We want to build a small six-axis robot arm with an air-driven two-finger gripper, for technical colleges. The education authority buys them by tender, about 500 a year, for teaching, packing and sorting on a bench. It should sit in the middle of the market: price counts in the scoring, but an arm that stands broken for a term loses us the next round. College technicians must be able to change wearing parts on site with hand tools.

It has to carry 3 kg including the gripper, and the tool face must reach 600 mm from the shoulder axis. The base should swing 150° each way. I'd like 150°/s from the three big axes and 200°/s from the wrist, and a part put back within 0.1 mm. The gripper should take parts up to 50 mm wide with at least 60 N a finger from 6 bar air. Keep the arm under 35 kg so two people can lift it, and its body within 250 mm wide, hoses aside, because two share a bench. The benches have M8 threads on 81 × 178 mm. Tools follow ISO 9409-1-31.5-4-M5. Drives and controls go in a separate 230 V cabinet that another team is doing.

It works indoors, in dusty rooms, behind a guard. If the power or the air goes off, neither the arm nor the part may drop. A teacher must still be able to free one joint at a time from beside the arm, and it shouldn't need setting up again after a night switched off. No wiring hanging outside, please. We're a small machine builder: we can't make precision gears or motors, and costly tooling won't pay back at this volume.

**Design reasoning**

## What 3 kg at full stretch asks of each joint

I set the links at 305 mm (J2 to J3), 300 mm (J3 to J5) and 74 mm (J5 to flange). That gives 679 mm from shoulder to tool face. With a part in the jaws, the 3 kg has its centre about 120 mm beyond the flange.

The worst static case is the arm stretched level. With estimated link masses, J2 holds (6.9 × 0.18 + 3.8 × 0.305 + 3.3 × 0.5 + 1.5 × 0.6 + 3 × 0.8) × 9.81 = 72 N m. J3 holds about 25 N m. J5 holds 3 × 0.194 × 9.81, plus a little for the wrist, so 6 N m. J4 sees the same 6 N m when the wrist is bent square.

| Axis | Static need, N m | Rated / peak, N m | Motor | Strain wave gear | Speed, °/s |
|---|---|---|---|---|---|
| J1 | inertia only | 67 / 157 | 400 W | size 25, 100:1 | 180 |
| J2 | 72 | 87 / 204 | 400 W | size 25, 100:1 | 180 |
| J3 | 25 | 40 / 82 | 200 W | size 20, 100:1 | 180 |
| J4 | 6 | 12 / 34 | 100 W | size 17, 50:1 | 222 |
| J5 | 6 | 7.8 / 23 | 100 W | size 14, 80:1 | 222 |
| J6 | 1.5 (load 50 mm off axis) | 3.7 / 12 | 50 W | size 14, 50:1 | 360 |

I estimate the stretched inertia, spinning drives included, at 5.5 kg m². J2 then lifts at (204 − 72) / 5.5 = 24 rad/s² and reaches 180°/s in 0.13 s.

## Keeping drives and wiring inside 250 mm

| Choice | Taken | Rejected, and why |
|---|---|---|
| Gears | strain wave, bought with crossed roller bearings | planetary: 3 arcmin of play is 0.6 mm at 679 mm |
| J2 and J3 motors | beside the joint, on a toothed belt | in line: J2's 111 mm motor would end 53 + 111 = 164 mm from the middle; with 96 mm on the other side that is 260 mm |
| J2 and J3 support | fork, with the gear on one cheek and a bearing on the other | one-sided hub: the gear's input fills the centre, so the harness has no way through |
| Links | hollow sand castings | billet: the shoulder needs a 164 × 245 × 128 mm block, 14 kg, for a link that weighs about 7 kg with its drive |

The fork leaves one side for belts and the other for cables. On the cable side a hollow stub axle, 33 mm in the bore, carries a 6808 bearing and lets the harness through. The widest place is over the upper arm's covers: 2 × (80 + 0.8 + 20) = 202 mm.

J1 and J4 use hollow gears. In each, an acetal tube pressed into the driven link keeps the harness off the fast shaft.

## J4's seals eat the motor's torque

The seals of J4's hollow shaft take about 0.27 N m, and the 100 W motor gives 0.32. With a 1:1 belt the joint would get (0.32 − 0.27) × 51 × 0.8 = 2 N m, against 6 needed. A 40:22 belt raises that to 12.7 N m, which I rate at 12. The motor then turns at 3,430 rpm, above its rated 3,000 but below its top speed of 5,000. At constant power its torque there falls to 0.28 N m, which still leaves the joint 9.8 N m.

## Stopping a runaway

At full speed the arm brings about 27 J to J1 or J2. J1's two lugs are each 4° to a side, so they meet at 172°, just past the ±170° range. One lug sits on a slider between two elastomer buffers. Stopping in 10.4 mm takes 2 × 27 / 0.0104 = 5.2 kN. That holds only with the drive cut: J1's peak of 157 N m would add 157 × 10.4 / 52 = 31 J on the way. Either the cabinet must cut the torque before the lugs meet, or the buffers and lugs must be resized for both; J2 and J3 need the same sum.

J2 lands on a buffer block in the shoulder at each end of its range. J3 has a 12 mm pin in a buffered groove. Buffers are changed after a hit; those of J1 and J3 lie inside the joint, which must be taken apart for it. J4 to J6 rely on the controller's limits.

J2 goes 120° forward but only 95° back, because the heel of the upper arm comes down over the shoulder's motor hump.

## A gripper that air closes

A 32 mm cylinder with a 16 mm rod pulls 603 mm² × 0.6 MPa = 362 N, about 300 N after spring and seals. Each finger gets half on a 27 mm lever and works about 60 mm below its pivot. Over the stroke that gives 66 to 73 N at the middle of the pad, but only about 47 N at its tip. A 40 mm cylinder must take its place, for 47 × (40² − 16²) / (32² − 16²) = 82 N there; its wider screw pattern needs a larger mount and gripper body, and the printed fingers and body have to be tested at that load.

Closing by the cylinder's own spring would hold the part without air, but 30 N at the rod gives only 7 N a finger. So air closes the jaws, and a check valve ahead of the cabinet's air valve holds the pressure if the supply fails. Valve, fittings and swivel all leak a little, so how long the grip lasts has to be measured. In a power cut that valve must stay where it is, which I have to agree with the cabinet team. A cut hose still drops the part, so the cylinder's port needs a pilot-operated check valve with a hand release, and the arm, J4's swivel included, a second air line to open it; whether a two-way swivel fits over J4's motor is to be checked. The fingers are printed. A steel lever in each takes the rod pin's sliding load.

## Pieces at 500 a year

| Pieces | Material | Process, and what it asks |
|---|---|---|
| Base and five links | aluminium A356, T6 | sand cast with cores, milled at the fits; draft, and openings for core prints |
| Covers, elbow cap | ABS | injection moulded; screw wells and gate post along the pull |
| Motor plates, brackets, rear panel | mild steel S235 | laser cut, bent where needed |
| Other base plates, access and air plates | aluminium 5052, bottom plate steel DC01 | laser cut, flat |
| Stub axles, input shafts, tool flange, clevis | steel C45 | turned, then milled or drilled |
| Cartridges, nose ring, tool adapter | aluminium 6061-T6 | turned, then drilled |
| J1 stop lugs, finger levers | 42CrMo4 | laser cut from plate, milled |
| Face seals; stop buffers | NBR; TPE | moulded |
| Gaskets | closed-cell foam | knife cut from sheet; no tooling |
| Gripper body, fingers, line clip | PETG | printed; no tooling |

The covers are the main tooling spend. Each pair is mirrored, so it needs two tools. Motors, gears, belts, pulleys, bearings, connectors and the air cylinder are bought.

## Wiring across five joints

Motor, brake and encoder wires rise through J1, cross J2 and J3 in the hollow axles, and lie along J4. There, 268 mm of loose harness takes 270° of roll each way, about 1,000° a metre. An air hose would not bear that, so the air crosses J4 in a swivel. Robot cables are commonly rated for only 180 to 360° a metre, so the wires' life isn't shown either. Before release, their maker must confirm this twist and a cycling test bear it out, or J4's range must shrink. J6's leads loop round the J5 axle.

Every motor has a spring-applied brake. A key on the forearm releases the one brake chosen at the cabinet. It needs the cabinet's 24 V, so it works after a stop but not in a mains failure. The cabinet must therefore feed the release from a battery, and short the freed motor's windings so that the arm sinks slowly; its speed is to be tested. Two lithium cells in the base keep the encoders counting, and one can be changed while the other holds.

## Building and servicing it

1. Bolt the J1 gear under the shoulder, lower both onto the base, and fit belt and motor.
2. Lower the upper arm until its gear rests in a saddle on the shoulder's fork. Enter the stub axle, then the input cartridge. The elbow goes on the same way.
3. Bolt the forearm to J4 through the opening in its crotch. Fit wrist, J5 and J6.
4. Tension the belts, thread the harness, zero the axes with pins and gauges, and close the covers.

The J2, J3 and J5 belts come off under their covers. The J1 and J4 belts encircle the harness, which must be drawn out first. A spare belt should lie round it from the start, if room can be found.

With its belt off a joint has no brake, so J2 and J3 each have a hole for an 8 mm locking pin, through the far cheek and 8 mm into the hub. The pin goes in under the cable cover before the belt comes off, with the upper arm upright and the forearm level; two pins, 70 mm long, come in the arm's box. At that length the cover can't close over a forgotten pin, round which J2's peak of 204 N m would crush the castings. If a belt has torn, the arm has nothing to hold it: one person must lift it to that pose and hold it there while another puts the pin in. At 46 mm from the axis, J2's 72 N m would put 1.6 kN on its pin and press the castings with up to 130 MPa, against about 165 at yield; J3's 25 N m asks about a third of that. The 4 mm zeroing pin would press them with some 800 MPa. In use a plastic plug closes each hole.

The model that follows still lacks the 40 mm gripper cylinder, the check valve at its port with the second air line, the spare belts round the harness and the plugs on the wrist. These must be worked out before it is released.

## Check against the brief

| Target | Verdict |
|---|---|
| 3 kg load | met on joint torque, tightest at J2, 72 of 87 N m; castings and bearings to be tested |
| 600 mm reach | met, 679 mm |
| Base swing 150° | met, 170° each way |
| 150 and 200°/s | met, 180 and at least 222°/s |
| 0.1 mm return | to be tested |
| 60 N a finger | met at the middle of the pads, 66 N by calculation; missed at their tips, 47 N; seal friction to be tested |
| 50 mm parts | met, 64 mm between the pad tips |
| Under 35 kg | estimated 28.5 kg; to be weighed |
| 250 mm body width | met, 202 mm |
| Bench and tool faces | met: foot holes for M8 on 81 × 178 mm; flange with four M5 threads on a 31.5 mm circle |
| Nothing drops | arm: brakes, to be tested; part: held if the air supply fails, for a time still to be measured, in a power cut only if the cabinet's valve stays put; missed if a hose is cut, which lets it go |
| Free one joint | met after a stop, but the arm must be held, as a freed J2 or J3 lets it fall; missed in a mains failure, unless the cabinet keeps a 24 V reserve |
| No new set-up after a night off | met: the encoders draw 6 × 30 µA = 0.18 mA, or 3 mAh in 16 hours, and even a half-length AA lithium cell holds about 1,000 |
| No wiring outside | met; the gripper's air hose does run outside, 840 mm of it |
| Dust | to be tested; the base plates have foam gaskets like the covers', the bottom one in a recess 4.3 mm deep, as at 3.5 mm its screw heads would stand 0.5 mm proud and rock the base on the bench |
| Repairs on site | missed in part: J1 and J4 belts, J1 and J3 buffers, the joints' seals, J6's leads; for buffers and seals, would the buyer accept a loan arm while we change them? |
| Mid-market price, no costly tooling | not costed; the seven cover moulds are the doubt, and must be priced against vacuum-formed covers before any is ordered |

The J5 lead loop and the gripper hose bend tighter than I would like, so both are wearing parts. The loop is made of the J6 motor's own leads, so a worn one means a new motor. Plugs on the wrist must make the loop a lead of its own; their room has to be worked out. Heavy places in the upper arm and elbow may hold small voids. The first castings get sectioned there.

design.py (build123d, millimetres) builds the pieces and their assembly, and ends with product, the parts list, where each made piece names the folder of its shop programs. Its other words: bodies: what moves as one, the first standing still; joins: how the copies of a body hold; joints: a tree, each at 0 in the pose drawn; stops: copies that meet at the end of a range; loops: pins that close a linkage; couples: gears, screws, belts and cables; order: each copy with the way it comes from, and how far; show: about six seconds of the product at work; stands: false if it is held, hung or bolted down; mounted: what a wall, door or bench holds; along: threaded on before the wire is fixed; part_of: the larger machine; yearly: how many are made in a year; spec: the ratings, loads, sizes and flows of such a product; drives: what moves each axis; tools: tool points with their payload; unit: two parts of one bought reducer or screw; harnesses: wires and cables with their ends, holds and runs, cut to length. Part 1 of 6:

FILE: design.py
"""Compact six-axis robot arm, 3 kg class, with a pneumatic two-finger gripper."""

import math
from collections import namedtuple
from functools import cache
from itertools import accumulate, pairwise

from build123d import *


# ---------------------------------------------------------------- directions and patterns
UP, DOWN, FRONT, REAR, NEAR, FAR = (0, 0, 1), (0, 0, -1), (-1, 0, 0), (1, 0, 0), (0, -1, 0), (0, 1, 0)
CENTRE = [(0, 0)]
ON_BASE, HANGING = (Align.CENTER, Align.CENTER, Align.MIN), (Align.CENTER, Align.CENTER, Align.MAX)

# Machined features. out: the way the face looks; level: its coordinate; spots and corners: the other two coordinates.
# kind: drilled, tapped, reamed, spot-faced, milled, or a seat (finished, with a lead-in).
Holes = namedtuple("Holes", "out level spots d depth kind", defaults=("drilled",))
Pocket = namedtuple("Pocket", "out level corners depth")
Groove = namedtuple("Groove", "out level centre radius width depth start end", defaults=(0, 360))


def polar(radius, angle, centre=(0, 0)):
    return centre[0] + radius * math.cos(math.radians(angle)), centre[1] + radius * math.sin(math.radians(angle))


def arc(radius, *angles):
    return [polar(radius, angle) for angle in angles]


def bolt_circle(diameter, count, first=0, centre=(0, 0)):
    return [polar(diameter / 2, first + 360 * k / count, centre) for k in range(count)]


def moved(points, centre, angle=0):
    c, s = polar(1, angle)
    return [(centre[0] + c * u - s * v, centre[1] + s * u + c * v, *rest) for u, v, *rest in points]


def mirrored(points):
    """The points, then their images across the first axis in reverse."""
    return [*points, *((u, -v, *rest) for u, v, *rest in points[::-1] if abs(v) > 1e-6)]


def grid(u, v):
    return mirrored([(-u / 2, v / 2), (u / 2, v / 2)])


def oblong(u0, u1, v0, v1, radius):
    return [(u0, v1, radius), (u1, v1, radius), (u1, v0, radius), (u0, v0, radius)]


def inset(points, by):
    """A clockwise outline moved inward; a corner's radius, if it has one, follows."""
    result = []
    for a, p, b in zip(points[-1:] + points[:-1], points, points[1:] + points[:1]):
        before, after = (Vector(*q[:2]).sub(Vector(*r[:2])).normalized() for q, r in ((p, a), (b, p)))
        along, step = (before + after).normalized(), by(*p) if callable(by) else by
        reach = step / along.dot(after) if len(p) > 2 else step
        result.append((p[0] + reach * along.Y, p[1] - reach * along.X, *(r + step * math.copysign(1, before.cross(after).Z) for r in p[2:])))
    return result


def blend(first, second, share):
    return [(a[0] + (b[0] - a[0]) * share, a[1] + (b[1] - a[1]) * share) for a, b in zip(first, second)]


def point(out, level, spot):
    """A spot of a face in space."""
    axis = [abs(c) for c in out].index(1)
    return (*spot[:axis], level, *spot[axis:2])


# ---------------------------------------------------------------- axes
J2_HEIGHT, UPPER_ARM, ELBOW_OFFSET, FOREARM, TO_FLANGE = 345, 305, 10, 300, 74
FOREARM_ROLL, WRIST_TILT, GRIPPER_TURN = 6, 1.5, 70
J1_RANGE, J6_RANGE = (-170, 170), (-360, 360)
J2_RANGE = (-95, 120)  # backward, the heel of the upper arm comes down over the shoulder's motor hump
J3_RANGE = (-199, 56)  # -109 to +146 from the stretched arm: at any roll, the forearm clears the upper arm through the buffers' whole stroke
J4_RANGE = (-270 - FOREARM_ROLL, 270 - FOREARM_ROLL)
J5_RANGE = (WRIST_TILT - 210, WRIST_TILT + 30)  # 120 each way from the straight wrist
J3_AT, J4_AT = (0, UPPER_ARM), (0, ELBOW_OFFSET)

# ---------------------------------------------------------------- general sizes
WALL, LIGHT_WALL, STOCK, SEAT_STOCK, DRAFT = 5, 4.5, 2.5, 1.5, math.tan(math.radians(1.6))
LEAD_IN, EDGE_BREAK, FIT, PRESS, PLASTIC_PRESS, SEAM = 0.5, 0.4, 0.04, 0.02, 0.08, 1
PITCH = {3: 0.5, 4: 0.7, 5: 0.8, 6: 1, 8: 1.25}
CLEAR = {3: 3.4, 4: 4.5, 5: 5.5, 8: 9}
THIN_SHEET, PANEL_SHEET, BRACKET_SHEET, PLATE_SHEET = 1.52, 2.28, 3.42, 4.76
RIM, GASKET, COVER_WALL, COVER_SEAT, COVER_BOSS, COVER_WELL = 9, 0.8, 2.5, 3.2, 10, 6.4
GASKET_FREE, COVER_FOOT = 1.2, 6  # the cover stands on feet round its screws, so the foam is squeezed by a third
GATE_POST = 4  # inside each cover, over open room: the sprue is cut off at its end
WASHER, SEAL_WIDTH, SEAL_DEPTH, SEAL_SQUEEZE, LIP_SEAL, LIP_SEAL_AT = 0.8, 3.2, 2, 0.4, 9, 5

# ---------------------------------------------------------------- strain wave gears
# nose: the circular spline; flange: the flexspline with the outer ring of the crossed roller bearing.
Gear = namedtuple("Gear", "d flange nose_d nose outer_pcd outer_count inner_pcd inner_count screw wave_d shaft_d bore shaft")
GEAR_1 = Gear(115, 22, 90, 19, 102, 12, 77, 16, 4, 61, 38, 29, -23.5)
GEAR_2 = Gear(115, 22, 90, 24.5, 102, 12, 77, 16, 4, 61, 0, 0, 0)
GEAR_3 = Gear(95, 19, 75, 19, 84, 12, 62, 16, 3, 49, 0, 0, 0)
GEAR_4 = Gear(84, 19, 64, 18, 74, 12, 54, 16, 3, 42, 25, 19, 19)
GEAR_5 = Gear(74, 12, 54, 12, 64, 8, 44, 8, 3, 35, 11, 0, 0.5)
GEAR_6_D, GEAR_6_LENGTH, GEAR_6_TURN = 56, 17, 16  # turned, so that its screws pass beside the wrist's bearing seat
GEAR_6_SCREWS = bolt_circle(50, 4, GEAR_6_TURN)
TUBE_HEAD = 42  # of the cable tubes in the hollow shafts


def flange_ring(gear, centre=(0, 0)):
    return bolt_circle(gear.outer_pcd, gear.outer_count, 45, centre)


def nose_ring(gear, centre=(0, 0)):
    return bolt_circle(gear.inner_pcd, gear.inner_count, 0, centre)


def pilot(gear):
    return gear.wave_d + 3


# ---------------------------------------------------------------- servo motors (short-shaft versions) and belts
# sockets: where the plugs of phases, brake and encoder enter (the smallest has flying leads); socket_out: the way they leave.
Motor = namedtuple("Motor", "frame length pilot pcd screws flange shaft_d shaft brake encoder sockets socket_out")
MOTOR_400 = Motor(60, 111, 50, 70, 4, 7.5, 14, 23, 28, 22, ((-20, -13, -102), (-20, -2, -102), (-20, 11, -102)), FRONT)
MOTOR_200 = Motor(60, 97, 50, 70, 4, 7.5, 14, 23, 28, 22, ((0, -13, -97), (0, -2, -97), (0, 11, -97)), DOWN)
MOTOR_100 = Motor(40, 95, 30, 46, 2, 5.5, 8, 20, 27, 20, ((-14, -9.5, -87), (-14, -1.5, -87), (-14, 8, -87)), FRONT)
MOTOR_50 = Motor(40, 88, 30, 46, 2, 5.5, 8, 16, 27, 20, ((0, -17, -37),), NEAR)
KEYS = {8: (3, 1.2), 12: (4, 1.5), 14: (5, 2)}  # DIN 6885: for a shaft, the key's size and how far it stands proud
KEYWAY_PLAY = {3: 0.04, 4: 0, 5: 0.05}  # on the shafts of bought units the pulleys' keyways are D10, and slide over the h9 keys by hand; their screws then clamp them
Teeth = namedtuple("Teeth", "pitch width belt groove depth pitch_line")
HTD_5M, HTD_3M = Teeth(5, 12, 9, 3.2, 2.16, 0.57), Teeth(3, 9, 6, 1.9, 1.28, 0.38)
# hub: its diameter, and its length behind the flange (-) or beyond the teeth (+); well: diameter and depth of the counterbore for an end washer.
Pulley = namedtuple("Pulley", "form teeth bore hub well", defaults=(None, None))
PULLEYS = {1: Pulley(HTD_5M, 32, GEAR_1.shaft_d, (44, 4)), 2: Pulley(HTD_5M, 24, 12, well=(16, 3)), 4: Pulley(HTD_3M, 40, GEAR_4.shaft_d, (32, -7)), 5: Pulley(HTD_3M, 24, 8, well=(13, 1.5))}
PINIONS = {1: Pulley(HTD_5M, 32, 14, (26, 6)), 2: Pulley(HTD_5M, 24, 14, (26, -6)), 4: Pulley(HTD_3M, 22, 8, (17, -6)), 5: Pulley(HTD_3M, 24, 8, (17, -6))}
PULLEYS[3], PINIONS[3] = PULLEYS[2], PINIONS[2]
PULLEY_FLANGE, PULLEY_WEB, END_WASHER, J5_PULLEY_SEAT = 1.3, 3, 1.2, 7
J1_PULLEY_SCREWS, J4_PULLEY_SCREWS, J4_PULLEY_AT, J4_SCREW_SEAT = bolt_circle(33.5, 6), (0, 120, 240), 9.5, 15.7  # into the hollow shafts: J1 its end, J4 its wall
BELTS = {1: 85, 2: 125, 3: 165, 4: 42.6, 5: 99}  # between centres: 330-5M, 370-5M, 450-5M, 180-3M, 270-3M
J2_BELT_ANGLE, J3_BELT_ANGLE, J4_BELT_ANGLE, J3_MOTOR_TURN = -70, -73.5, -70, 55
J2_MOTOR, J3_MOTOR, J4_MOTOR = polar(BELTS[2], J2_BELT_ANGLE), polar(BELTS[3], J3_BELT_ANGLE, J3_AT), polar(BELTS[4], J4_BELT_ANGLE, J4_AT)
J1_MOTOR, J5_MOTOR = (BELTS[1], 0), (BELTS[5], 0)
TENSION = 3  # travel of a motor in its slots
PLATE_60 = mirrored([(-45, 20, 6), (-30, 20, 2), (-30, 30, 6), (30, 30, 6), (30, 20, 2), (45, 20, 6)])
PLATE_60_SEAT = mirrored([(-46, 22, 7), (-28, 32, 7), (28, 32, 7), (46, 22, 7)])
PLATE_40 = mirrored([(-21.5, 22, 5), (-15, 34, 5), (15, 34, 5), (21.5, 22, 5)])
PLATE_60_SLOTS, PLATE_40_SLOTS = grid(76, 22), grid(14, 54)
SHAFT_FLAT = 0.5

# ---------------------------------------------------------------- J2 and J3 cheeks, measured from the gear's face
CHEEK, CARTRIDGE_FLANGE, CARTRIDGE_SPIGOT, PULLEY_AT = 8, 4, 3.8, 19.5
HUB_GAP, FORK_GAP = 2, 1.5  # the raw faces of hub and fork lie so far inside and outside the gear's face: they run 3.5 apart
SADDLE, SADDLE_WIDTH, SADDLE_SPAN = 2.5, 6, 140  # a cradle on the near cheek, in which the gear's nose rests while the joint is bolted up
SPIGOT_GROOVE, SPIGOT_GROOVE_DEPTH, SPIGOT_GROOVE_AT = 1.3, 0.8, -1.3  # for an O-ring of 1 mm cord
WAVE_FROM, WAVE_WIDTH, WAVE_BORE = 5, 12, 11
Bearing = namedtuple("Bearing", "bore d width")
B6902, B6808, B6809 = Bearing(15, 28, 7), Bearing(40, 52, 7), Bearing(45, 58, 7)
SHAFT_SEAL = Bearing(18, 24, 4)
WAVE_WASHER, PRELOAD, AXLE_FLANGE, AXLE_FLOAT = 0.6, 0.2, 3, 0.3
CIRCLIP_GROOVE, CIRCLIP_WIDTH, CIRCLIP = 29.4, 1.3, 1.2  # DIN 472, bore 28

# ---------------------------------------------------------------- buffered stops, just beyond the controller's ranges
# At full speed the stretched, loaded arm and its spinning drives bring 27 J about J1 and J2, and 9 J about J3. The buffers are of polyester elastomer, and are changed after a hit.
# J2: the beam's ribbed flanks land on two blocks of 40 Shore D in the shoulder's crotch; they stop in 4.8 mm with 8.2 kN.
# The gear's crossed roller bearing lies 13 from their middle and the 6808 lies 40 from it, so the 6808 gets 2 kN at most.
J2_BUFFER, J2_BUFFER_SCREWS, J2_BUFFER_FOOT, J2_BUFFER_SLOT, J2_BUFFER_ROOM = (17, 64, 11), [(0, -20), (0, 20)], 3, 3, 2
J2_BUFFER_SEATS = [((-38.2, -84.3), -12), ((54.4, -74.8), 25)]  # (x, z) from J2, and the tilt to the rear
J2_BUFFER_BEDS = [oblong(-80, -21, -96, -60, 5), oblong(22, 110, -83, -60, 5)]
BEAM_RIBS, BEAM_RIB = [((-41, 73), -21), ((57, 66), 162)], oblong(1, 24, -3, 3, 2.5)  # inside the beam, behind where it lands
# J3: a pin in a boss of the far cheek runs in an arc groove of the hub, with a buffer of 72 Shore D in each end; it stops in 3.9 mm with 3.4 kN.
Stop = namedtuple("Stop", "radius pin groove boss travel")
J3_STOP = Stop(44, 12, 12.7, 28, J3_RANGE)
STOP_PIN_LENGTH, STOP_DEPTH, STOP_BUFFER, STOP_PLAY = 30, 8, 10, 0.5
# J1: the lug of a block under the shoulder meets the lug of a slider, which lies between two buffers of 72 Shore D in a groove of the deck; it stops in 10.4 mm with 5.2 kN.
Lug = namedtuple("Lug", "inner outer plate height foot span")  # the plate is faced to the height; span, like STOP_LUG and SLIDER_TRAVEL, in degrees each way
STOP_BLOCK, STOP_SLIDER, STOP_LUG, STOP_WELL = Lug(45.5, 57, 15.88, 15.5, 8.6, 22), Lug(46.7, 57.3, 19.05, 18.7, 7.8, 45), 4, 4
STOP_SCREWS = flange_ring(GEAR_1)[-2:]
SLIDER_RADIUS, SLIDER_GROOVE, SLIDER_DEPTH, SLIDER_SCREWS, SLIDER_TRAVEL, SLIDER_SHOULDER = 52, 11.11, 11.5, (-24, 24), 14, (5, 8)
J1_BUFFER_SPAN, J1_BUFFER_THICK = 45, 8

# ---------------------------------------------------------------- mastering and earthing
# The axes are zeroed with the upper arm upright, the forearm level and the flange down. J2, J3 and J5: a 4 mm pin through axle flange and cheek into the hub.
# J1 and J4: a two-pin gauge across the seam, on the far side. J6: a pointer in the flange's pin hole, on the index line of the wrist's nose.
ZERO_PIN, ZERO_DEPTH, ZERO_SEAT, ZERO_SEAT_DEPTH, EARTH_SEAT = 4, 4.5, 7, 3, 16
# In the same pose a thicker pin, through the far cheek into the hub, carries the arm while J2 or J3 is without its belt.
LOCK_PIN, LOCK_DEPTH, LOCK_RADIUS, LOCK_ANGLE = 8, 8, 46, -18


def axle_ring(bearing, centre=(0, 0)):
    return bolt_circle(bearing.d + 10, 6, 30, centre)


def zero_spot(bearing, centre=(0, 0)):
    return bolt_circle(bearing.d + 10, 1, 0, centre)


def lock_spot(centre=(0, 0)):
    return [polar(LOCK_RADIUS, LOCK_ANGLE, centre)]


def buffer_seats():
    return [Pos(x, 0, z) * Rot(0, tilt, 0) for (x, z), tilt in J2_BUFFER_SEATS]


def stop_groove(stop, half):
    beyond = math.degrees(STOP_BUFFER / stop.radius)
    return Groove(FAR, half, (0, 0), stop.radius, stop.groove, STOP_DEPTH, 90 - stop.travel[1] - beyond, 90 - stop.travel[0] + beyond)


# ---------------------------------------------------------------- base (origin: J1 on the table)
BASE_FRONT, BASE_HALF, BASE_BOX, BASE_REAR, BASE_TOP, NECK_TOP, NECK_R = 66, 78, 16, 133, 143, 164, 65.5
BASE_ROOF, BASE_FLOOR, DECK_TOP, J1_FACE, J1_MOTOR_FACE, BOTTOM_RECESS = 135.5, 10, 146, 144, 115, 4.3
FOOT = mirrored([(-70, 34, 8), (-66, 42, 8), (-64, 100, 4), (38, 100, 14), (58, 76, 1)])
FOOT_HEIGHT, JACK_PAD, FOOT_BOLTS, JACK_SCREWS = 14, 18, mirrored([(-53, 89), (28, 89)]), mirrored([(-13, 90)])
BOTTOM_OPENING = mirrored([(-54, 54, 53), (119, 54, 10)])
BOTTOM_SCREWS = mirrored([(-41, 42), (40, 58.5), (116, 56.5)])
SIDE_PLATE = [(16, 142, 2), (135, 142, 2), (135, 1, 2), (60, 1, 2), (60, 16, 3), (46, 16, 3), (39, 57, 5), (16, 57, 2)]
SIDE_FACE = [(2, 156, 10), (148, 156, 10), (148, -14, 10), (57, -14, 10), (57, FOOT_HEIGHT + 1, 2), (2, FOOT_HEIGHT + 1, 10)]
SIDE_SCREWS = [(23, 133), (128, 133), (128, 63), (23, 63)]
PANEL_SCREWS = mirrored([(134, 0), (134, 63), (72, 66), (12, 68)])  # as (z, y)
TOP_PLATE = mirrored([(-4, 73.5, 2), (20, 76, 20), (117, 76, 6)])
TOP_SCREWS = mirrored([(9, 70), (111, 68)])
SIDE_WINDOW, REAR_WINDOW, BELT_WINDOW = oblong(34, 116, 66, 128, 7), oblong(-54, 54, 24, 126, 8), oblong(69.5, 108, -22, 22, 8)
FOAM_SEAT = 4  # width of the sunk seat round the side and rear windows: the foam lies in it, and the plate still rests on metal
POWER_PLUG_Z, ENCODER_PLUG_Z = 53, 102
POWER_SCREWS = grid(83, 32)  # size 10B bulkhead housing, EN 175301-801
DSUB_FLANGE, DSUB_CUTOUT, DSUB_SCREWS, JACK_POST = (53, 12.6, 1), (41.2, 11), [(-23.52, 0), (23.52, 0)], 5.8  # D-sub shell B (DB-25, DB-44), IEC 60807-3
AIR_INLET, EARTH_STUD = (44, 112), (42, 90)
J1_SEAL_R, J1_BRACKET, J1_ZERO, BASE_ZERO = 62, (24, 48), 12, 3
SLIDER_FLOOR, SLIDER_REACH = DECK_TOP - SLIDER_DEPTH, STOP_SLIDER.span + J1_BUFFER_SPAN
# The bed under the stop groove runs in under the gear's seat as far as the pulley; the gear's nine front screws pass through it
BED_FACE, BED_REACH = SLIDER_FLOOR - 6.5, 101
BED_SCREWS, DECK_SCREWS = nose_ring(GEAR_1)[4:13], nose_ring(GEAR_1)[13:] + nose_ring(GEAR_1)[:4]
MOTOR_PADS = mirrored([(BELTS[1], 38)])  # under the roof, for the motor plate
BASE_EARTH, BASE_EARTH_FACE = (54, 45), 133  # on a boss under the roof

BASE_CUTS = {
    "bottom recess": Pocket(DOWN, 0, inset(BOTTOM_OPENING, -9), BOTTOM_RECESS),
    "bottom screws": Holes(DOWN, BOTTOM_RECESS, BOTTOM_SCREWS, 3, 8, "tapped"),
    "bed underside": Holes(DOWN, BED_FACE - SEAT_STOCK, CENTRE, 88, SEAT_STOCK, "milled"),
    "deck screw seats": Holes(DOWN, BASE_ROOF, DECK_SCREWS, 12, SEAT_STOCK, "spot-faced"),
    "earth seat": Holes(DOWN, BASE_EARTH_FACE - SEAT_STOCK, [BASE_EARTH], EARTH_SEAT, SEAT_STOCK, "spot-faced"),
    "earth screw": Holes(DOWN, BASE_EARTH_FACE, [BASE_EARTH], 4, BASE_TOP - BASE_EARTH_FACE + 1.5, "tapped"),
    "motor pads": Pocket(DOWN, J1_MOTOR_FACE + PLATE_SHEET - 2, moved(oblong(-28, 28, -52, 52, 17), J1_MOTOR), 2),
    "gear seat": Holes(UP, DECK_TOP, CENTRE, GEAR_1.nose_d, DECK_TOP - J1_FACE, "seat"),
    "pulley way": Holes(UP, J1_FACE, CENTRE, 60, J1_FACE - BED_FACE + 2, "milled"),
    "gear screws": Holes(UP, J1_FACE, nose_ring(GEAR_1), CLEAR[4], J1_FACE - BED_FACE + 1),
    "stop groove": Groove(UP, DECK_TOP, (0, 0), SLIDER_RADIUS, SLIDER_GROOVE, SLIDER_DEPTH, 180 - SLIDER_REACH, 180 + SLIDER_REACH),
    "stop screws": Holes(UP, SLIDER_FLOOR, arc(-SLIDER_RADIUS, *SLIDER_SCREWS), 4, 10, "tapped"),
    "bracket screw": Holes(UP, DECK_TOP, [J1_BRACKET], 3, 12, "tapped"),
    "seal groove": Groove(UP, NECK_TOP, (0, 0), J1_SEAL_R, SEAL_WIDTH, SEAL_DEPTH),
    "belt window": Pocket(UP, BASE_TOP, BELT_WINDOW, 9),
    "motor screw ways": Holes(UP, BASE_TOP, moved(PLATE_60_SLOTS, J1_MOTOR, -90), CLEAR[4], 12),
    "motor screws": Holes(UP, BASE_TOP - 12, moved(PLATE_60_SLOTS, J1_MOTOR, -90), 4, 13, "tapped"),
    "top screws": Holes(UP, BASE_TOP, TOP_SCREWS, 3, 9, "tapped"),
    "bolt seats": Holes(UP, FOOT_HEIGHT + 2, FOOT_BOLTS, 16, 3, "spot-faced"),
    "foot bolts": Holes(DOWN, 0, FOOT_BOLTS, CLEAR[8], FOOT_HEIGHT + 1),
    "jack screws": Holes(DOWN, 0, JACK_SCREWS, 6, 21, "tapped"),
    "dowel holes": Holes(DOWN, 0, mirrored([(-34, 92), (8, 92)]), 6, FOOT_HEIGHT + 1, "reamed"),
    "near window": Pocket(NEAR, -BASE_HALF, SIDE_WINDOW, 10),
    "near foam seat": Pocket(NEAR, -BASE_HALF, inset(SIDE_WINDOW, -FOAM_SEAT), GASKET),
    "near screws": Holes(NEAR, -BASE_HALF, SIDE_SCREWS, 3, 10, "tapped"),
    "far window": Pocket(FAR, BASE_HALF, SIDE_WINDOW, 10),
    "far foam seat": Pocket(FAR, BASE_HALF, inset(SIDE_WINDOW, -FOAM_SEAT), GASKET),
    "far screws": Holes(FAR, BASE_HALF, SIDE_SCREWS, 3, 10, "tapped"),
    "zero hole": Holes(FAR, BASE_HALF - 3.5, [(BASE_ZERO, BASE_TOP - 4.5)], ZERO_PIN, ZERO_DEPTH, "reamed"),
    "rear window": Pocket(REAR, BASE_REAR, REAR_WINDOW, 10),
    "rear foam seat": Pocket(REAR, BASE_REAR, inset(REAR_WINDOW, -FOAM_SEAT), GASKET),
    "panel screws": Holes(REAR, BASE_REAR, [spot[::-1] for spot in PANEL_SCREWS], 3, 10, "tapped"),
}


def cheek_cuts(gear, centre, face, motor, turn, rim, screws):
    """What the fork of J2 and the fork of J3 have alike: the drive on the near cheek, the stub axle on the far one."""
    floor, rough = face + CHEEK, face + CHEEK + SEAT_STOCK
    return {
        "cartridge face": Holes(NEAR, -rough, [centre], gear.inner_pcd + 14, SEAT_STOCK, "milled"),
        "cartridge bore": Holes(NEAR, -floor, [centre], pilot(gear), CHEEK + 2.5, "seat"),
        "gear face": Holes(FAR, SADDLE - face, [centre], gear.nose_d + 0.06, SADDLE, "milled"),
        "gear screws": Holes(NEAR, -floor, nose_ring(gear, centre), CLEAR[gear.screw], CHEEK + 2.5),
        "motor face": Pocket(NEAR, -rim, moved(PLATE_60_SEAT, motor, turn), rim - floor),
        "motor window": Pocket(NEAR, -floor, moved(oblong(-31, 31, -32, 32, 7), motor, turn), CHEEK),
        "motor screws": Holes(NEAR, -floor, moved(PLATE_60_SLOTS, motor, turn), 4, 9, "tapped"),
        "near cover screws": Holes(NEAR, -rim, screws, 3, 7, "tapped"),
        "axle face": Holes(FAR, rim, [centre], B6808.d + 19, rim - floor, "milled"),
        "axle bore": Holes(FAR, floor, [centre], B6808.d + 1, CHEEK, "seat"),
        "axle screws": Holes(FAR, floor, axle_ring(B6808, centre), 3, 9, "tapped"),
        "zero hole": Holes(FAR, floor, zero_spot(B6808, centre), ZERO_PIN, CHEEK, "reamed"),
        "lock hole": Holes(FAR, rough, lock_spot(centre), LOCK_PIN, CHEEK, "reamed"),
        "far cover screws": Holes(FAR, rim, screws, 3, 7, "tapped"),
    }


def hub_cuts(gear, half):
    """What the hub of J2 and the hub of J3 have alike: the gear pocket, and opposite it the bearing seat."""
    depth = gear.nose + gear.flange - HUB_GAP
    return {
        "gear pocket": Holes(NEAR, -half, CENTRE, gear.d, depth, "seat"),
        "flange screws": Holes(NEAR, depth - half, flange_ring(gear), gear.screw, 10.5, "tapped"),
        "bearing seat": Holes(FAR, half, CENTRE, B6808.d, B6808.width + WAVE_WASHER, "seat"),
        "cable way": Holes(FAR, half - B6808.width, CENTRE, B6808.d - 5, 7, "milled"),
        "hub zero hole": Holes(FAR, half, zero_spot(B6808), ZERO_PIN, ZERO_DEPTH, "reamed"),
        "hub lock hole": Holes(FAR, half, lock_spot(), LOCK_PIN + 0.5, LOCK_DEPTH),
    }


# ---------------------------------------------------------------- shoulder (origin: J2); outlines as (x, z), clockwise
J2_FACE, SHOULDER_HALF, SHOULDER_COVER = 45, 64, 31
SHOULDER_FOOT = NECK_TOP + SEAM - J2_HEIGHT
J1_FLANGE = J1_FACE + GEAR_1.nose + GEAR_1.flange - J2_HEIGHT
SHOULDER_RIM = [*arc(65, 202, 180, 158, 135, 112, 90, 68, 45, 22, 0), (63, -27), (61, -50), (68, -69), (81, -86), (93, -97), (99, -110), (99, -135), (99, -159),
                (97, -173), (87, -179), (70, -179), (40, -179), (5, -179), (-16, -179), (-29, -176), (-34, -163), (-35, -140), (-36, -115), (-39, -88), (-48, -57)]
SHOULDER_CREST = [(-42, -15), (-47, 3), (-44, 20), (-35, 35), (-20, 45), (-3, 48), (14, 43), (27, 32), (36, 16), (42, -3), (48, -28), (53, -52), (60, -72), (68, -87), (72, -99), (73, -112), (73, -135), (73, -156),
                  (72, -168), (66, -174), (56, -175), (42, -175), (30, -175), (23, -173), (18, -168), (16, -158), (13, -140), (7, -116), (-4, -87), (-22, -53)]
SHOULDER_CHEST = [(-38, -191), (-62, -189), (-65, -164), (-64, -140), (-62, -115), (-58, -88), (-56, -57)]  # the front, midway between the cheeks
SHOULDER_FORK = [(-90, 85, 8), (110, 85, 8), (110, -88, 8), (64, -76, 20), (30, -69, 40), (-5, -69, 40), (-90, -91, 8)]
SHOULDER_WINDOW = [(-9, -78, 6), (48, -78, 10), (80, -100, 8), (80, -145, 6), (-9, -145, 6)]
SHOULDER_BRACKETS, SHOULDER_EARTH = [(-15, -128), (-14, -52)], (-16, -102)
SHOULDER_SCREWS = [(-31, 51), (53, 28), (59, -62), (93.5, -134), (45, -173.5), (-27, -170), (-32.5, -94), (-53, -29)]
SHOULDER_LUG = Holes(NEAR, -56, arc(70.5, 50), 3, 12, "tapped")
BUFFER_THREADS = Holes(UP, 0, J2_BUFFER_SCREWS, 4, 15, "tapped")  # through each buffer's bed
SHOULDER_CUTS = {
    "lug": SHOULDER_LUG,
    **cheek_cuts(GEAR_2, (0, 0), J2_FACE, J2_MOTOR, 0, SHOULDER_HALF, SHOULDER_SCREWS),
    "encoder window": Pocket(FAR, SHOULDER_HALF, moved(oblong(-28, 28, -30, 30, 8), J2_MOTOR), 19),
    "bracket seats": Holes(FAR, J2_FACE + CHEEK + SEAT_STOCK, SHOULDER_BRACKETS, 21, SEAT_STOCK, "milled"),
    "bracket screws": Holes(FAR, J2_FACE + CHEEK, SHOULDER_BRACKETS, 3, 9, "tapped"),
    "earth seat": Holes(FAR, J2_FACE + CHEEK + SEAT_STOCK, [SHOULDER_EARTH], EARTH_SEAT, SEAT_STOCK, "milled"),
    "earth screw": Holes(FAR, J2_FACE + CHEEK, [SHOULDER_EARTH], 4, 9, "tapped"),
    "J1 zero hole": Holes(FAR, SHOULDER_HALF, [(J1_ZERO, SHOULDER_FOOT + 15)], ZERO_PIN, ZERO_DEPTH, "reamed"),
    "gear pocket": Holes(DOWN, SHOULDER_FOOT, CENTRE, GEAR_1.d, J1_FLANGE - SHOULDER_FOOT, "seat"),
    "flange screws": Holes(DOWN, J1_FLANGE, flange_ring(GEAR_1), 4, 10.5, "tapped"),
    "tube collar": Holes(DOWN, J1_FLANGE, CENTRE, TUBE_HEAD + 4, 2, "milled"),
    "tube seat": Holes(DOWN, J1_FLANGE + 2, CENTRE, TUBE_HEAD, 8, "seat"),
}

# ---------------------------------------------------------------- upper arm (origin: J2); the kidney's outlines are about J3
J3_FACE, ARM_HALF, KIDNEY_COVER, BEAM_HALF, HUB_R = 63, 80, 20, J2_FACE - HUB_GAP, 64
BEAM = [*arc(HUB_R, 10, -15, -40, -65, -90, -115, -140, -160, 180, 160), (-50, 49), (-40, 75), (-29, 104), (-18, 133), (-5, 162), (18, 172), (46, 160), (67, 136), (71, 110), (64, 85), (57, 65), (54, 46), (58, 28)]
KIDNEY_RIM = [*arc(61, 195, 172, 150, 128, 106, 84, 62, 42, 24), (67, 1), (78, -26), (89, -56), (98, -87), (101, -113), (99, -139), (91, -168), (79, -192),
              (69, -207), (59, -216), (40, -216), (21, -211), (4, -202), (-4, -189), (-8, -166), (-12, -136), (-20, -103), (-31, -73), (-45, -45)]
KIDNEY_CREST = [(-41, -10), (-42, 6), (-36, 20), (-26, 31), (-12, 37), (3, 38), (17, 35), (28, 27), (36, 16), (46, -5), (57, -30), (68, -59), (77, -87), (81, -111), (77, -137), (68, -162), (61, -178),
                (56, -186), (48, -190), (37, -189), (26, -186), (17, -181), (13, -172), (11, -156), (9, -130), (4, -101), (-8, -70), (-25, -39)]
KIDNEY_FLARE = {18: (52, -226), 19: (32, -233), 20: (10, -234), 21: (-12, -227), 22: (-19, -205), 23: (-11, -172)}  # rim points, as they run out on the beam
KIDNEY_FOOT = [KIDNEY_FLARE.get(k, p) for k, p in enumerate(KIDNEY_RIM)]
CORE_FLARE = {0: 0.65, BEAM_HALF - WALL - 2: 0.65, 48: 0.25, J3_FACE + 1: 0}  # at each y, the core's share of the way from rim to foot
ARM_FORK = [(-85, 80, 8), (125, 80, 8), (125, -166, 8), (44, -109, 30), (11, -117, 14), (-20, -174, 8), (-85, -174, 8)]
ARM_WINDOW = [(23, 176, 8), (54, 176, 10), (80, 156, 10), (60, 106, 10), (23, 112, 4)]
ARM_BRACKETS, ARM_EARTH = [(17, 127), (4, 222)], (46, 183)
KIDNEY_SCREWS = [(-23, 51), (50, 24), (82.5, -52), (95.5, -107), (40, -210.5), (-4.5, -150), (-17, -96), (-49, -26)]
TOOLING_HOLES = [(-16, 246), (62, 246)]
ARM_LUG = Holes(NEAR, -73, moved([(-51.5, -50)], J3_AT), 3, 11, "tapped")
ARM_CUTS = {
    "lug": ARM_LUG,
    **{f"{side} tooling holes": Holes(out, out[1] * (J3_FACE + CHEEK + SEAT_STOCK), TOOLING_HOLES, 6, 10, "reamed") for side, out in (("near", NEAR), ("far", FAR))},
    "gate flat": Pocket(NEAR, -22, oblong(-25, 25, -92, -HUB_R - 0.7, 10), 44),
    **cheek_cuts(GEAR_3, J3_AT, J3_FACE, J3_MOTOR, J3_MOTOR_TURN, ARM_HALF, moved(KIDNEY_SCREWS, J3_AT)),
    "stop pin": Holes(FAR, ARM_HALF, [polar(J3_STOP.radius, 90, J3_AT)], J3_STOP.pin - PRESS / 2, ARM_HALF - J3_FACE, "seat"),  # 0.017 to 0.028 tight on the m6 pin
    **hub_cuts(GEAR_2, BEAM_HALF),
    "bracket seats": Holes(FAR, ARM_HALF, ARM_BRACKETS, 21, ARM_HALF - J3_FACE - CHEEK, "milled"),
    "bracket screws": Holes(FAR, J3_FACE + CHEEK, ARM_BRACKETS, 3, 9, "tapped"),
    "earth seat": Holes(FAR, J3_FACE + CHEEK + SEAT_STOCK, [ARM_EARTH], EARTH_SEAT, SEAT_STOCK, "milled"),
    "earth screw": Holes(FAR, J3_FACE + CHEEK, [ARM_EARTH], 4, 9, "tapped"),
}

# ---------------------------------------------------------------- elbow (origin: J3); sections as (y, z)
J4_SEAM, TUBE_R, ELBOW_REAR, BELLY, BARREL_R, BARREL_HALF, CAP_HEIGHT = -90, 53, 61, 30, 54, J3_FACE - HUB_GAP, 36
J4_FLANGE, J4_BULKHEAD, J4_MOTOR_FACE, J4_PAD, J4_SEAL_R = -73, 7, -42, -15.5, 47.5
J4_BRACKET_SCREWS, ELBOW_EARTH = [(-11, -4), (11, -4)], (-10, -60)
J4_TIES = {"elbow": ((4, 38), 0), "behind J4": ((85, -16), 90)}  # tie mounts on the motor's bracket: (x, z), and the way they point
AIR_BLOCK_AT = (60, ELBOW_OFFSET)  # on the same bracket; it carries the air swivel on the axis of J4
CAP_SCREWS = [(-33.5, 44), (33.5, 44), (26, -62.5), (-26, -62.5)]
USER_BOSS_D, ELBOW_BOSS, FOREARM_BOSS = 12, -39, 183
ELBOW_CUTS = {
    **hub_cuts(GEAR_3, BARREL_HALF),
    "stop groove": stop_groove(J3_STOP, BARREL_HALF),
    "tension screws": Holes(NEAR, GEAR_3.nose + GEAR_3.flange - J3_FACE, J4_BRACKET_SCREWS, 4, 14, "tapped"),  # reached through the hollow axle of J3
    "bracket pad": Holes(FAR, J4_PAD + 2 * SEAT_STOCK, CENTRE, 44, 2 * SEAT_STOCK, "milled"),
    "J4 pocket": Holes(FRONT, J4_SEAM + SEAM / 2, [J4_AT], GEAR_4.d, J4_FLANGE - J4_SEAM - SEAM / 2, "seat"),
    "J4 pulley way": Holes(FRONT, J4_FLANGE, [J4_AT], 44, J4_BULKHEAD + 1, "milled"),
    "J4 screws": Holes(FRONT, J4_FLANGE, flange_ring(GEAR_4, J4_AT), 3, J4_BULKHEAD + 1.5, "tapped"),
    "seal groove": Groove(FRONT, J4_SEAM + SEAM / 2, J4_AT, J4_SEAL_R, SEAL_WIDTH, SEAL_DEPTH),
    "cap screws": Holes(REAR, ELBOW_REAR, CAP_SCREWS, 3, 7, "tapped"),
    "earth screw": Holes(REAR, ELBOW_REAR, [ELBOW_EARTH], 4, 7, "tapped"),
    "J4 zero hole": Holes(FAR, TUBE_R, [(J4_SEAM + 8, ELBOW_OFFSET)], ZERO_PIN, ZERO_DEPTH, "reamed"),
    "user thread": Holes(UP, ELBOW_OFFSET + TUBE_R + 3, [(ELBOW_BOSS, 0)], 4, 9, "tapped"),
}

# ---------------------------------------------------------------- forearm (origin: J5)
FOREARM_HALF, FOREARM_COVER, FORK_HALF, CROTCH, J5_FLOOR = 43, 24.2, 34, 68, 40
FOREARM_ROOT = FOREARM + J4_SEAM - SEAM / 2
J4_FACE, J4_WALL = FOREARM + J4_FLANGE - GEAR_4.flange - GEAR_4.nose, 6
FOREARM_RIM = mirrored([*arc(48.5, 180, 158, 135, 112, 90), (28, 48), (60, 46.5), (90, 46), (120, 47), (148, 48.5), (165, 49), (174, 44), (184, 26), (192, 9), (194, 0)])
FOREARM_CREST = mirrored([*arc(29, 180, 158, 135, 112, 90), (28, 28), (60, 26), (90, 26), (120, 29), (147, 31), (159, 31), (165, 27), (167, 17), (167, 7), (167, 0)])
ROOT_ROWS = [(152, 36, 45, 4), (162, 39, 48.5, 3.8), (172, 41.5, 51, 3.4), (182, 44, 52, 2.9), (192, 47.5, 52.6, 2.4), (202, 52, TUBE_R, 2.05), (213, TUBE_R, TUBE_R, 2)]  # x, half width, half height, fullness
FOREARM_WINDOW = oblong(79, 165, -22, 28, 7)
FOREARM_BRACKET, J5_TIE, FOREARM_EARTH = (150, -28), (48, -27), mirrored([(171.5, 9)])
J4_ZERO = (FOREARM + J4_SEAM - 8, 0)  # on a spot face, as the root slopes here
ACCESS_D, ACCESS_SCREWS = 62, grid(26, 72)
AIR_AT, AIR_PAD, AIR_SCREWS = (112, 0), 45.5, grid(36, 18)
BUTTON_AT, BUTTON_SIZE, BUTTON_SCREWS, BUTTON_SPACER = (57, 0), (20, 13), [(0, -20), (-7, 20)], 6
FOREARM_LUG = Holes(NEAR, -41, arc(54, 224), 3, 8.5, "tapped")
FOREARM_CUTS = {
    "lug": FOREARM_LUG,
    "gear seat": Holes(NEAR, -J5_FLOOR - SEAT_STOCK, CENTRE, GEAR_5.d, SEAT_STOCK, "seat"),
    "gear way": Holes(NEAR, -J5_FLOOR, CENTRE, GEAR_5.nose_d + 2, 7, "milled"),
    "flange screws": Holes(NEAR, -J5_FLOOR, flange_ring(GEAR_5), 3, 7.5, "tapped"),
    "motor face": Pocket(NEAR, -J5_FLOOR - SEAT_STOCK, moved(oblong(-24, 24, -35, 35, 7), J5_MOTOR), SEAT_STOCK),
    "motor window": Pocket(NEAR, -J5_FLOOR, moved(oblong(-22.5, 22.5, -21, 21, 6.5), J5_MOTOR), 7),
    "motor screws": Holes(NEAR, -J5_FLOOR, moved(PLATE_40_SLOTS, J5_MOTOR), 4, 8, "tapped"),
    "board seats": Holes(NEAR, -J5_FLOOR - SEAT_STOCK, moved(BUTTON_SCREWS, BUTTON_AT), 9, SEAT_STOCK, "milled"),
    "board screws": Holes(NEAR, -J5_FLOOR, moved(BUTTON_SCREWS, BUTTON_AT), 3, 7.5, "tapped"),
    **{f"{half} fork faces": Pocket(out, 50 * out[2], oblong(-62, 62, -FORK_HALF, FORK_HALF, 10), 51) for half, out in (("upper", UP), ("lower", DOWN))},
    "near window": Pocket(NEAR, -J5_FLOOR - SEAT_STOCK, oblong(132, 165, -28, 28, 7), 9),
    "near cover screws": Holes(NEAR, -FOREARM_HALF, mirrored([(-24, 36), (62, 41), (164, 43.5), (188, 0)]), 3, 7, "tapped"),
    "axle face": Holes(FAR, J5_FLOOR + SEAT_STOCK, CENTRE, B6809.d + 19, SEAT_STOCK, "milled"),
    "axle bore": Holes(FAR, J5_FLOOR, CENTRE, B6809.d + 1, 7, "seat"),
    "axle screws": Holes(FAR, J5_FLOOR, axle_ring(B6809), 3, 7.5, "tapped"),
    "bracket screws": Holes(FAR, J5_FLOOR + SEAT_STOCK, [FOREARM_BRACKET, J5_TIE], 3, 9, "tapped"),
    "earth seats": Holes(FAR, J5_FLOOR + SEAT_STOCK, FOREARM_EARTH, EARTH_SEAT, SEAT_STOCK, "milled"),
    "earth screw": Holes(FAR, J5_FLOOR, FOREARM_EARTH, 4, 7.5, "tapped"),
    "zero hole": Holes(FAR, J5_FLOOR, zero_spot(B6809), ZERO_PIN, 7, "reamed"),
    "J4 zero seat": Holes(FAR, TUBE_R + 1, [J4_ZERO], ZERO_SEAT, ZERO_SEAT_DEPTH + 1, "milled"),
    "J4 zero hole": Holes(FAR, TUBE_R - ZERO_SEAT_DEPTH, [J4_ZERO], ZERO_PIN, ZERO_DEPTH - 1, "reamed"),
    "flange room": Holes(REAR, FOREARM_ROOT, CENTRE, GEAR_4.d + 2, 5.5, "milled"),
    "J4 seat": Holes(REAR, FOREARM_ROOT - 5.5, CENTRE, GEAR_4.nose_d, FOREARM_ROOT - 5.5 - J4_FACE, "seat"),
    "J4 screws": Holes(REAR, J4_FACE, nose_ring(GEAR_4), CLEAR[3], 8),
    "tube collar": Holes(REAR, J4_FACE, CENTRE, TUBE_HEAD + 4, 2, "milled"),
    "tube seat": Holes(REAR, J4_FACE - 2, CENTRE, TUBE_HEAD, 8, "seat"),
    "J4 screw seats": Holes(FRONT, J4_FACE - J4_WALL - 4, CENTRE, GEAR_4.inner_pcd + 8, 4, "milled"),
    "access screws": Holes(FRONT, CROTCH, ACCESS_SCREWS, 3, 7.5, "tapped"),
    "air pad": Pocket(UP, AIR_PAD + 4, moved(oblong(-25, 25, -16, 16, 6.5), AIR_AT), 4),
    "air way": Holes(UP, AIR_PAD, [AIR_AT], 22, 9, "milled"),
    "air screws": Holes(UP, AIR_PAD, moved(AIR_SCREWS, AIR_AT), 3, 9, "tapped"),
    "user thread": Holes(UP, TUBE_R + 1, [(FOREARM_BOSS, 0)], 4, 7, "tapped"),
}
FOREARM_SCREWS = FOREARM_CUTS["near cover screws"].spots
FOREARM_CUTS["far cover screws"] = Holes(FAR, FOREARM_HALF, FOREARM_SCREWS, 3, 7, "tapped")

# ---------------------------------------------------------------- wrist (origin: J5)
WRIST_R, WRIST_HALF, WRIST_ROOM, NOSE_D, NOSE_END = 47.5, FORK_HALF - SEAM, 22.5, 64, -59.8
J6_MOTOR_FACE, J6_ADAPTER, J6_WAY, J6_BRACKET = -40.5, 6, oblong(-21, 21, -21, 21, 6.5), (-12.5, -3.5)
WRIST_TAIL = [(-47, 6, 5), (-31, 52.5, 20), (31, 52.5, 20), (47, 6, 5)]  # the barrel is squared off over the J6 motor's encoder
TAIL_WALL = 3.5
J6_SEAL = Bearing(MOTOR_50.shaft_d, 15, 3)  # in the adapter: it keeps the gear's grease out of motor and brake
J6_FACE = J6_MOTOR_FACE - J6_ADAPTER - GEAR_6_LENGTH
J5_FACE = J5_FLOOR - GEAR_5.nose
WRIST_CUTS = {
    "gear seat": Holes(NEAR, -WRIST_HALF, CENTRE, GEAR_5.nose_d, WRIST_HALF - J5_FACE, "seat"),
    "gear screws": Holes(NEAR, -J5_FACE, nose_ring(GEAR_5), CLEAR[3], 7),
    "seal groove": Groove(NEAR, -WRIST_HALF, (0, 0), 41, SEAL_WIDTH, SEAL_DEPTH),
    "bearing seat": Holes(FAR, WRIST_HALF, CENTRE, B6809.d, B6809.width + WAVE_WASHER, "seat"),
    "cable way": Holes(FAR, WRIST_HALF - B6809.width, CENTRE, B6809.d - 5, 6, "milled"),
    "screw recess": Holes(FAR, -WRIST_ROOM, CENTRE, 51, SEAT_STOCK, "milled"),
    "zero hole": Holes(FAR, WRIST_HALF, zero_spot(B6809), ZERO_PIN, ZERO_DEPTH, "reamed"),
    "index line": Pocket(NEAR, -NOSE_D / 2, oblong(-0.7, 0.7, NOSE_END - 2, -50, 0.65), 0.8),
    "J6 pocket": Holes(DOWN, NOSE_END, CENTRE, GEAR_6_D, J6_MOTOR_FACE - NOSE_END, "seat"),
    "motor way": Pocket(DOWN, J6_MOTOR_FACE, J6_WAY, 14.5),
    "J6 screws": Holes(DOWN, J6_MOTOR_FACE, [(x, -y) for x, y in GEAR_6_SCREWS], 3, 10.5, "tapped"),
}
FLANGE_D, FLANGE_PROUD, FLANGE_BORE, FLANGE_PCD, FLANGE_SPIGOT = 40, 5, 20, 31.5, 16  # ISO 9409-1-31.5-4-M5
FLANGE_THREADS, FLANGE_PIN = bolt_circle(FLANGE_PCD, 4, 45), arc(FLANGE_PCD / 2, 0)
FLANGE_SCREWS = mirrored(arc(FLANGE_PCD / 2, 75, 105, 165))

# ---------------------------------------------------------------- gripper (origin: the top of its body)
ADAPTER_HEIGHT, ADAPTER_RECESS, ADAPTER_WEB, ADAPTER_BORE, CYLINDER_PLATE = 14, FLANGE_PROUD - SEAM, 4, 54, 4  # from the flange's face
# A stock short-body compact cylinder, bore 32, spring extended. Air at the rod end pulls with 603 mm2 x 6 bar = 362 N, or 300 after spring and seals:
# on levers of 27 to 59, 69 N a finger. Its own spring, 15 to 30 N, only opens the empty fingers.
CYLINDER_SIZE, CYLINDER_LENGTH, CYLINDER_SCREWS, STROKE = 45, 33, grid(34, 34), 10
CYLINDER_BORE, CYLINDER_BOSS, ROD_D, PISTON_FROM, PISTON_TO = 32, 21, 16, 13, 20
SPRING_WELL = 12  # in piston and rod, for the unit's own return spring
PORT_PAD, PORT_FACE, CYLINDER_PORT, CYLINDER_VENT = 33, -24.5, (-8, 8), (6, 25.5)
PORT_D, PORT_PITCH, PORT_DEPTH = 9.73, 0.907, 7  # G1/8, ISO 228
MOUNT_SCREWS, MOUNT_SCREW_LEVEL, MOUNT_SCREW_WELL, MOUNT_THREAD = (60, 180, 300), -8.5, (8, 3), 8
GRIPPER_SIZE, GRIPPER_CHEEK, PIVOT, FINGER_WIDTH = (90, 48, 22), 22.8, (27, -33), 20
ROOF_DIMPLES, END_SEAMS = grid(66, 34), grid(GRIPPER_SIZE[0], 37)
PIVOTS = [PIVOT, (-PIVOT[0], PIVOT[1])]
FINGER_BACK, FINGER_FACE = [(3, 6), (29, -23), (38, -68)], [(26, -68), (17, -36), (-1, -6)]
JAW_CENTRE, JAW_RADIUS, JAW, JAW_SPAN, PAD, PAD_SPAN = (-64.5, -48), 80, 7, (-26, 28), 2.5, (-26, 10)
ROD_END, ROD_PIN, ROD_PIN_D, ROD_THREAD, BODY_ROOF, PIVOT_HOLE, PIVOT_BUSH = -17, -29, 5, 13, 4, 3.2, 6
# Each finger carries a steel lever on its pivot bush and a cross pin. The two forks lie side by side in the rod's clevis, which keeps the rod from turning
CLEVIS_D, CLEVIS_STUD, CLEVIS_ROOT, CLEVIS_END, CLEVIS_GAP = 18, 10, -20.5, -35, 10.2
LEVER_PLAY, LEVER_SLOT, LEVER_PIN, LEVER_PIN_D = 0.1, ROD_PIN_D + 0.1, (10, -10), 4
LEVER_OFFSET = ROD_PIN + STROKE / 2 - PIVOT[1]  # of the slot from the pivot; at half stroke it lies square to the rod
LEVER_OPEN, LEVER_SHUT = (math.degrees(math.asin(LEVER_OFFSET / math.hypot(PIVOT[0], rise)) - math.atan2(rise, PIVOT[0])) for rise in (LEVER_OFFSET - STROKE / 2, LEVER_OFFSET + STROKE / 2))
LEVER_TIP, SLOT_END = -33, -22.5
LEVER = [*moved([(LEVER_TIP, 2, 2), (LEVER_TIP, 15, 2), (-16, 15, 8)], (0, 0), LEVER_OPEN), (4, 5, 6), (17.5, -11, 3.5), (11, -17.5, 3.5), (-5, -5, 10)]
LEVER_AT = FINGER_WIDTH / 2 + LEVER_PLAY
LEVER_CUTS = {
    "pivot": Holes(UP, PLATE_SHEET, CENTRE, PIVOT_BUSH - PRESS, PLATE_SHEET + 1, "reamed"),
    "cross pin": Holes(UP, PLATE_SHEET, [LEVER_PIN], LEVER_PIN_D - PRESS, PLATE_SHEET + 1, "reamed"),
    "slot": Pocket(UP, PLATE_SHEET, moved(oblong(LEVER_TIP - 5, SLOT_END, LEVER_OFFSET - LEVER_SLOT / 2, LEVER_OFFSET + LEVER_SLOT / 2, 2.4), (0, 0), LEVER_OPEN), PLATE_SHEET + 0.3),
}
FINGER_CUTS = {"pivot": Holes(UP, FINGER_WIDTH, CENTRE, PIVOT_BUSH, FINGER_WIDTH), "cross pin": Holes(UP, FINGER_WIDTH, [LEVER_PIN], LEVER_PIN_D, FINGER_WIDTH)}
FINGER_SLIT = [(-12, 12, 1), (8, 12, 1), (8, 1, 1), (18.2, -11, 3.5), (11, -18.2, 3.5), (-12, -18.2, 1)]

# ---------------------------------------------------------------- keepers for outside lines: each tail from its eye, as (x, z)
SHOULDER_TAIL, ARM_TAIL, FOREARM_TAIL = [(2, -3.5), (15, -22), (22, -52)], [(2, -3.5), (17, -25), (32, -66), (40, -112)], [(3, -2.5), (20, -12), (50, -13), (85, -12.5), (110, -10.5)]
CLIP_POST, CLIP_BEND, CLIP_TURN, TOOL_LINE = 30.5, 18, 100, 4

# ---------------------------------------------------------------- cable brackets and boards
Bracket = namedtuple("Bracket", "foot reach sheet")
SHORT_BRACKET, MID_BRACKET, LONG_BRACKET = Bracket(8, 18, THIN_SHEET), Bracket(8.8, 40, PANEL_SHEET), Bracket(9, 92, BRACKET_SHEET)
BRACKET_WIDTH, BRACKET_BAR = 10, 26
BATTERY_BOARD, BATTERY_AT, BATTERY_SCREWS, BATTERY_STANDOFF = (76, 56), (75, 97), grid(68, 48), 8
CELLS_AT, HOLDER_PEGS = [(0, 16), (0, -3)], [(-23.25, 6), (23.25, -6)]
BUTTON_BOARD, BOARD = (28, 50), 1.6


# ================================================================ modelling helpers
def frame(out, level, spot=(0, 0), turn=0):
    """The place of a part that stands on a face: its z along out, its x turned from the face's first axis toward the second."""
    return Plane(point(out, level, spot), x_dir=point(out, 0, polar(1, turn)), z_dir=out).location


def contour(corners, out=UP, level=0):
    """A polygon whose corners (u, v, radius) are rounded."""
    spots, bends = [Vector(point(out, level, c)) for c in corners], []
    for a, p, b, corner in zip(spots[-1:] + spots[:-1], spots, spots[1:] + spots[:1], corners):
        back, on = (a - p).normalized(), (b - p).normalized()
        half, radius = math.acos(back.dot(on)) / 2, corner[2]
        bends.append((p + back * (radius / math.tan(half)), p + (back + on).normalized() * (radius / math.sin(half) - radius), p + on * (radius / math.tan(half))))
    edges = []
    for bend, following in zip(bends, bends[1:] + bends[:1]):
        edges += [Edge.make_three_point_arc(*bend)] if bend[0] != bend[2] else []
        edges.append(Edge.make_line(bend[2], following[0]))
    return Wire(edges)


def curve(points, out, level, like=None):
    """A closed, smooth curve; curves that are spaced like one outline loft cleanly."""
    like = like or points
    spacing = [0, *accumulate(math.dist(a, b) ** 0.75 for a, b in zip(like, like[1:] + like[:1]))]
    whole = Edge.make_spline([Vector(point(out, level, p)) for p in points], periodic=True, parameters=spacing).geom_adaptor()
    breaks, edges = [round(k * len(points) / 4) for k in range(5)], []
    for a, b in zip(breaks, breaks[1:]):
        run = spacing[a:b + 1]
        edges.append(Edge.make_spline([Vector(whole.Value(s)) for s in run], [Vector(whole.DN(s, 1)) for s in (run[0], run[-1])], parameters=run, scale=False))
    return Wire(edges)


def skin(*bands):
    """One solid from lofts that follow each other, with a crease between them."""
    sides = [face for band in bands for face in Shell.make_loft(band, ruled=len(band) == 2).faces()]
    return Solid(Shell([Face(bands[0][0]), *sides, Face(bands[-1][-1])]))


def both_sides(section, *bands):
    """A link that is alike on both sides of its parting: section(y) is its outline, and each band a run of y from the middle out."""
    halves = [[-y for y in band[::-1]] for band in bands[::-1]] + list(bands)
    return skin(*[[curve(section(abs(y)), FAR, y, section(bands[-1][-1])) for y in band] for band in halves])


def drafted(corners, *levels):
    """A prism across the parting that has its outline at the outermost level and grows toward the middle."""
    edge = max(map(abs, levels))
    wires = [contour(inset(corners, (abs(y) - edge) * DRAFT), FAR, y) for y in levels]
    return skin(*zip(wires, wires[1:]))


def stub(out, level, spot, d, length, draft=DRAFT):
    """A boss, core print or cored hole that narrows as it rises."""
    plane = Plane(frame(out, level, spot))
    return Solid.make_cone(d / 2, d / 2 - length * draft, length, plane) if draft else Solid.make_cylinder(d / 2, length, plane)


def block(x0, x1, y0, y1, z0, z1):
    return Solid.make_box(x1 - x0, y1 - y0, z1 - z0, Plane((x0, y0, z0)))


def prism(corners, out, level, length):
    return Solid.extrude(Face(contour(corners, out, level)), Vector(out) * length)


def oval(half, above, below, fullness, centre=0):
    """A section (y, z), clockwise from its lowest point; fullness (above, below) is 2 for an ellipse."""
    result = []
    for k in range(24):
        c, s = polar(1, -90 - 15 * k)
        height, n = (above, fullness[0]) if s > 0 else (below, fullness[1])
        reach = (abs(c / half) ** n + abs(s / height) ** n) ** (-1 / n)
        result.append((reach * c, centre + reach * s))
    return result


def cutters(cut):
    """The solids that a machined feature takes away."""
    if isinstance(cut, Pocket):
        return [prism(cut.corners, cut.out, cut.level, -cut.depth)]
    if isinstance(cut, Groove):
        inner, outer = cut.radius - cut.width / 2, cut.radius + cut.width / 2
        place = frame(cut.out, cut.level, cut.centre, cut.end if cut.out in (FAR, DOWN, FRONT) else cut.start)
        section = Face(Wire.make_polygon([(inner, 0, 0), (outer, 0, 0), (outer, 0, -cut.depth), (inner, 0, -cut.depth)]))
        ends = [polar(cut.radius, angle, cut.centre) for angle in (cut.start, cut.end) if cut.end - cut.start < 360]
        return [place * Solid.revolve(section, cut.end - cut.start, Axis.Z), *cutters(Holes(cut.out, cut.level, ends, cut.width + 0.02, cut.depth))]
    r, bottom = cut.d / 2, -cut.depth - 0.8 * (cut.kind == "reamed")
    profile = [(r + LEAD_IN, 0), (r, -LEAD_IN), (r, bottom)] if cut.kind == "seat" else [(r, 0), (r, bottom)]
    if cut.kind == "tapped":
        profile += [(r - PITCH[cut.d] / 2, bottom), (r - PITCH[cut.d] / 2, bottom - 2 * PITCH[cut.d])]
    profile = [(0, 0), *profile, (0, profile[-1][1])]
    hole = Solid.revolve(Face(Wire.make_polygon([(x, 0, z) for x, z in profile])), 360, Axis.Z)
    return [frame(cut.out, cut.level, spot) * hole for spot in cut.spots]


def machine(cuts):
    """Takes a piece's holes, pockets and grooves out of the part that is being built."""
    add([tool for cut in cuts.values() for tool in cutters(cut)], mode=Mode.SUBTRACT)


def face_off(*faces):
    """Takes away the stock beyond each (way, level)."""
    add([prism(oblong(-500, 500, -500, 500, 0), out, level, 50) for out, level in faces], mode=Mode.SUBTRACT)


def half_section(*corners):
    """The sketch of a turned piece: corners as (diameter, z), with a chamfer's size as third."""
    spots, result = [Vector(c[0] / 2, 0, c[1]) for c in corners], []
    for a, p, b, corner in zip(spots[-1:] + spots[:-1], spots, spots[1:] + spots[:1], corners):
        result += [p + (q - p).normalized() * corner[2] for q in (a, b)] if len(corner) > 2 else [p]
    return Face(Wire.make_polygon(result))


def ring_section(bore, d, z0, z1):
    return half_section((bore, z0), (d, z0), (d, z1), (bore, z1))


def sector(inner, outer, z0, z1, start, end):
    """A part of a ring about z, between two radii and two angles."""
    return Solid.revolve(Rot(0, 0, start) * ring_section(2 * inner, 2 * outer, z0, z1), end - start, Axis.Z)


# ================================================================ castings
# A blank as it leaves the sand: its body, the pockets that the pattern forms, and its cores with their prints.
# The pattern maker's R2 fillets in inside corners are not drawn
# The edges of the faced rims, seams and feet are broken by EDGE_BREAK, and drawn square
Blank = namedtuple("Blank", "body pockets cores prints")


def trays(rim, floor, top):
    """The sunk floors inside the cover rims."""
    inner = inset(rim, RIM + (top + 1 - floor) * 2 * DRAFT)
    return [skin([curve(inner, FAR, side * floor, rim), curve(inset(rim, RIM), FAR, side * (top + 1), rim)]) for side in (-1, 1)]


def cheek_prints(gear, centre, face, rim):
    return [stub(out, side * (face - 3), centre, d - 2 * STOCK, rim - face + 12) for out, side, d in ((NEAR, -1, pilot(gear)), (FAR, 1, B6808.d + 1))]


def gear_pad(gear, centre, face):
    """Stock for the gear's face, and under it the saddle."""
    saddle = sector(gear.nose_d / 2 - 3, gear.nose_d / 2 + SADDLE_WIDTH, -SADDLE, 2, -90 - SADDLE_SPAN / 2, -90 + SADDLE_SPAN / 2)
    return [stub(FAR, -face - 2, centre, gear.nose_d - 3, 2 + SEAT_STOCK), frame(NEAR, -face, centre) * saddle]
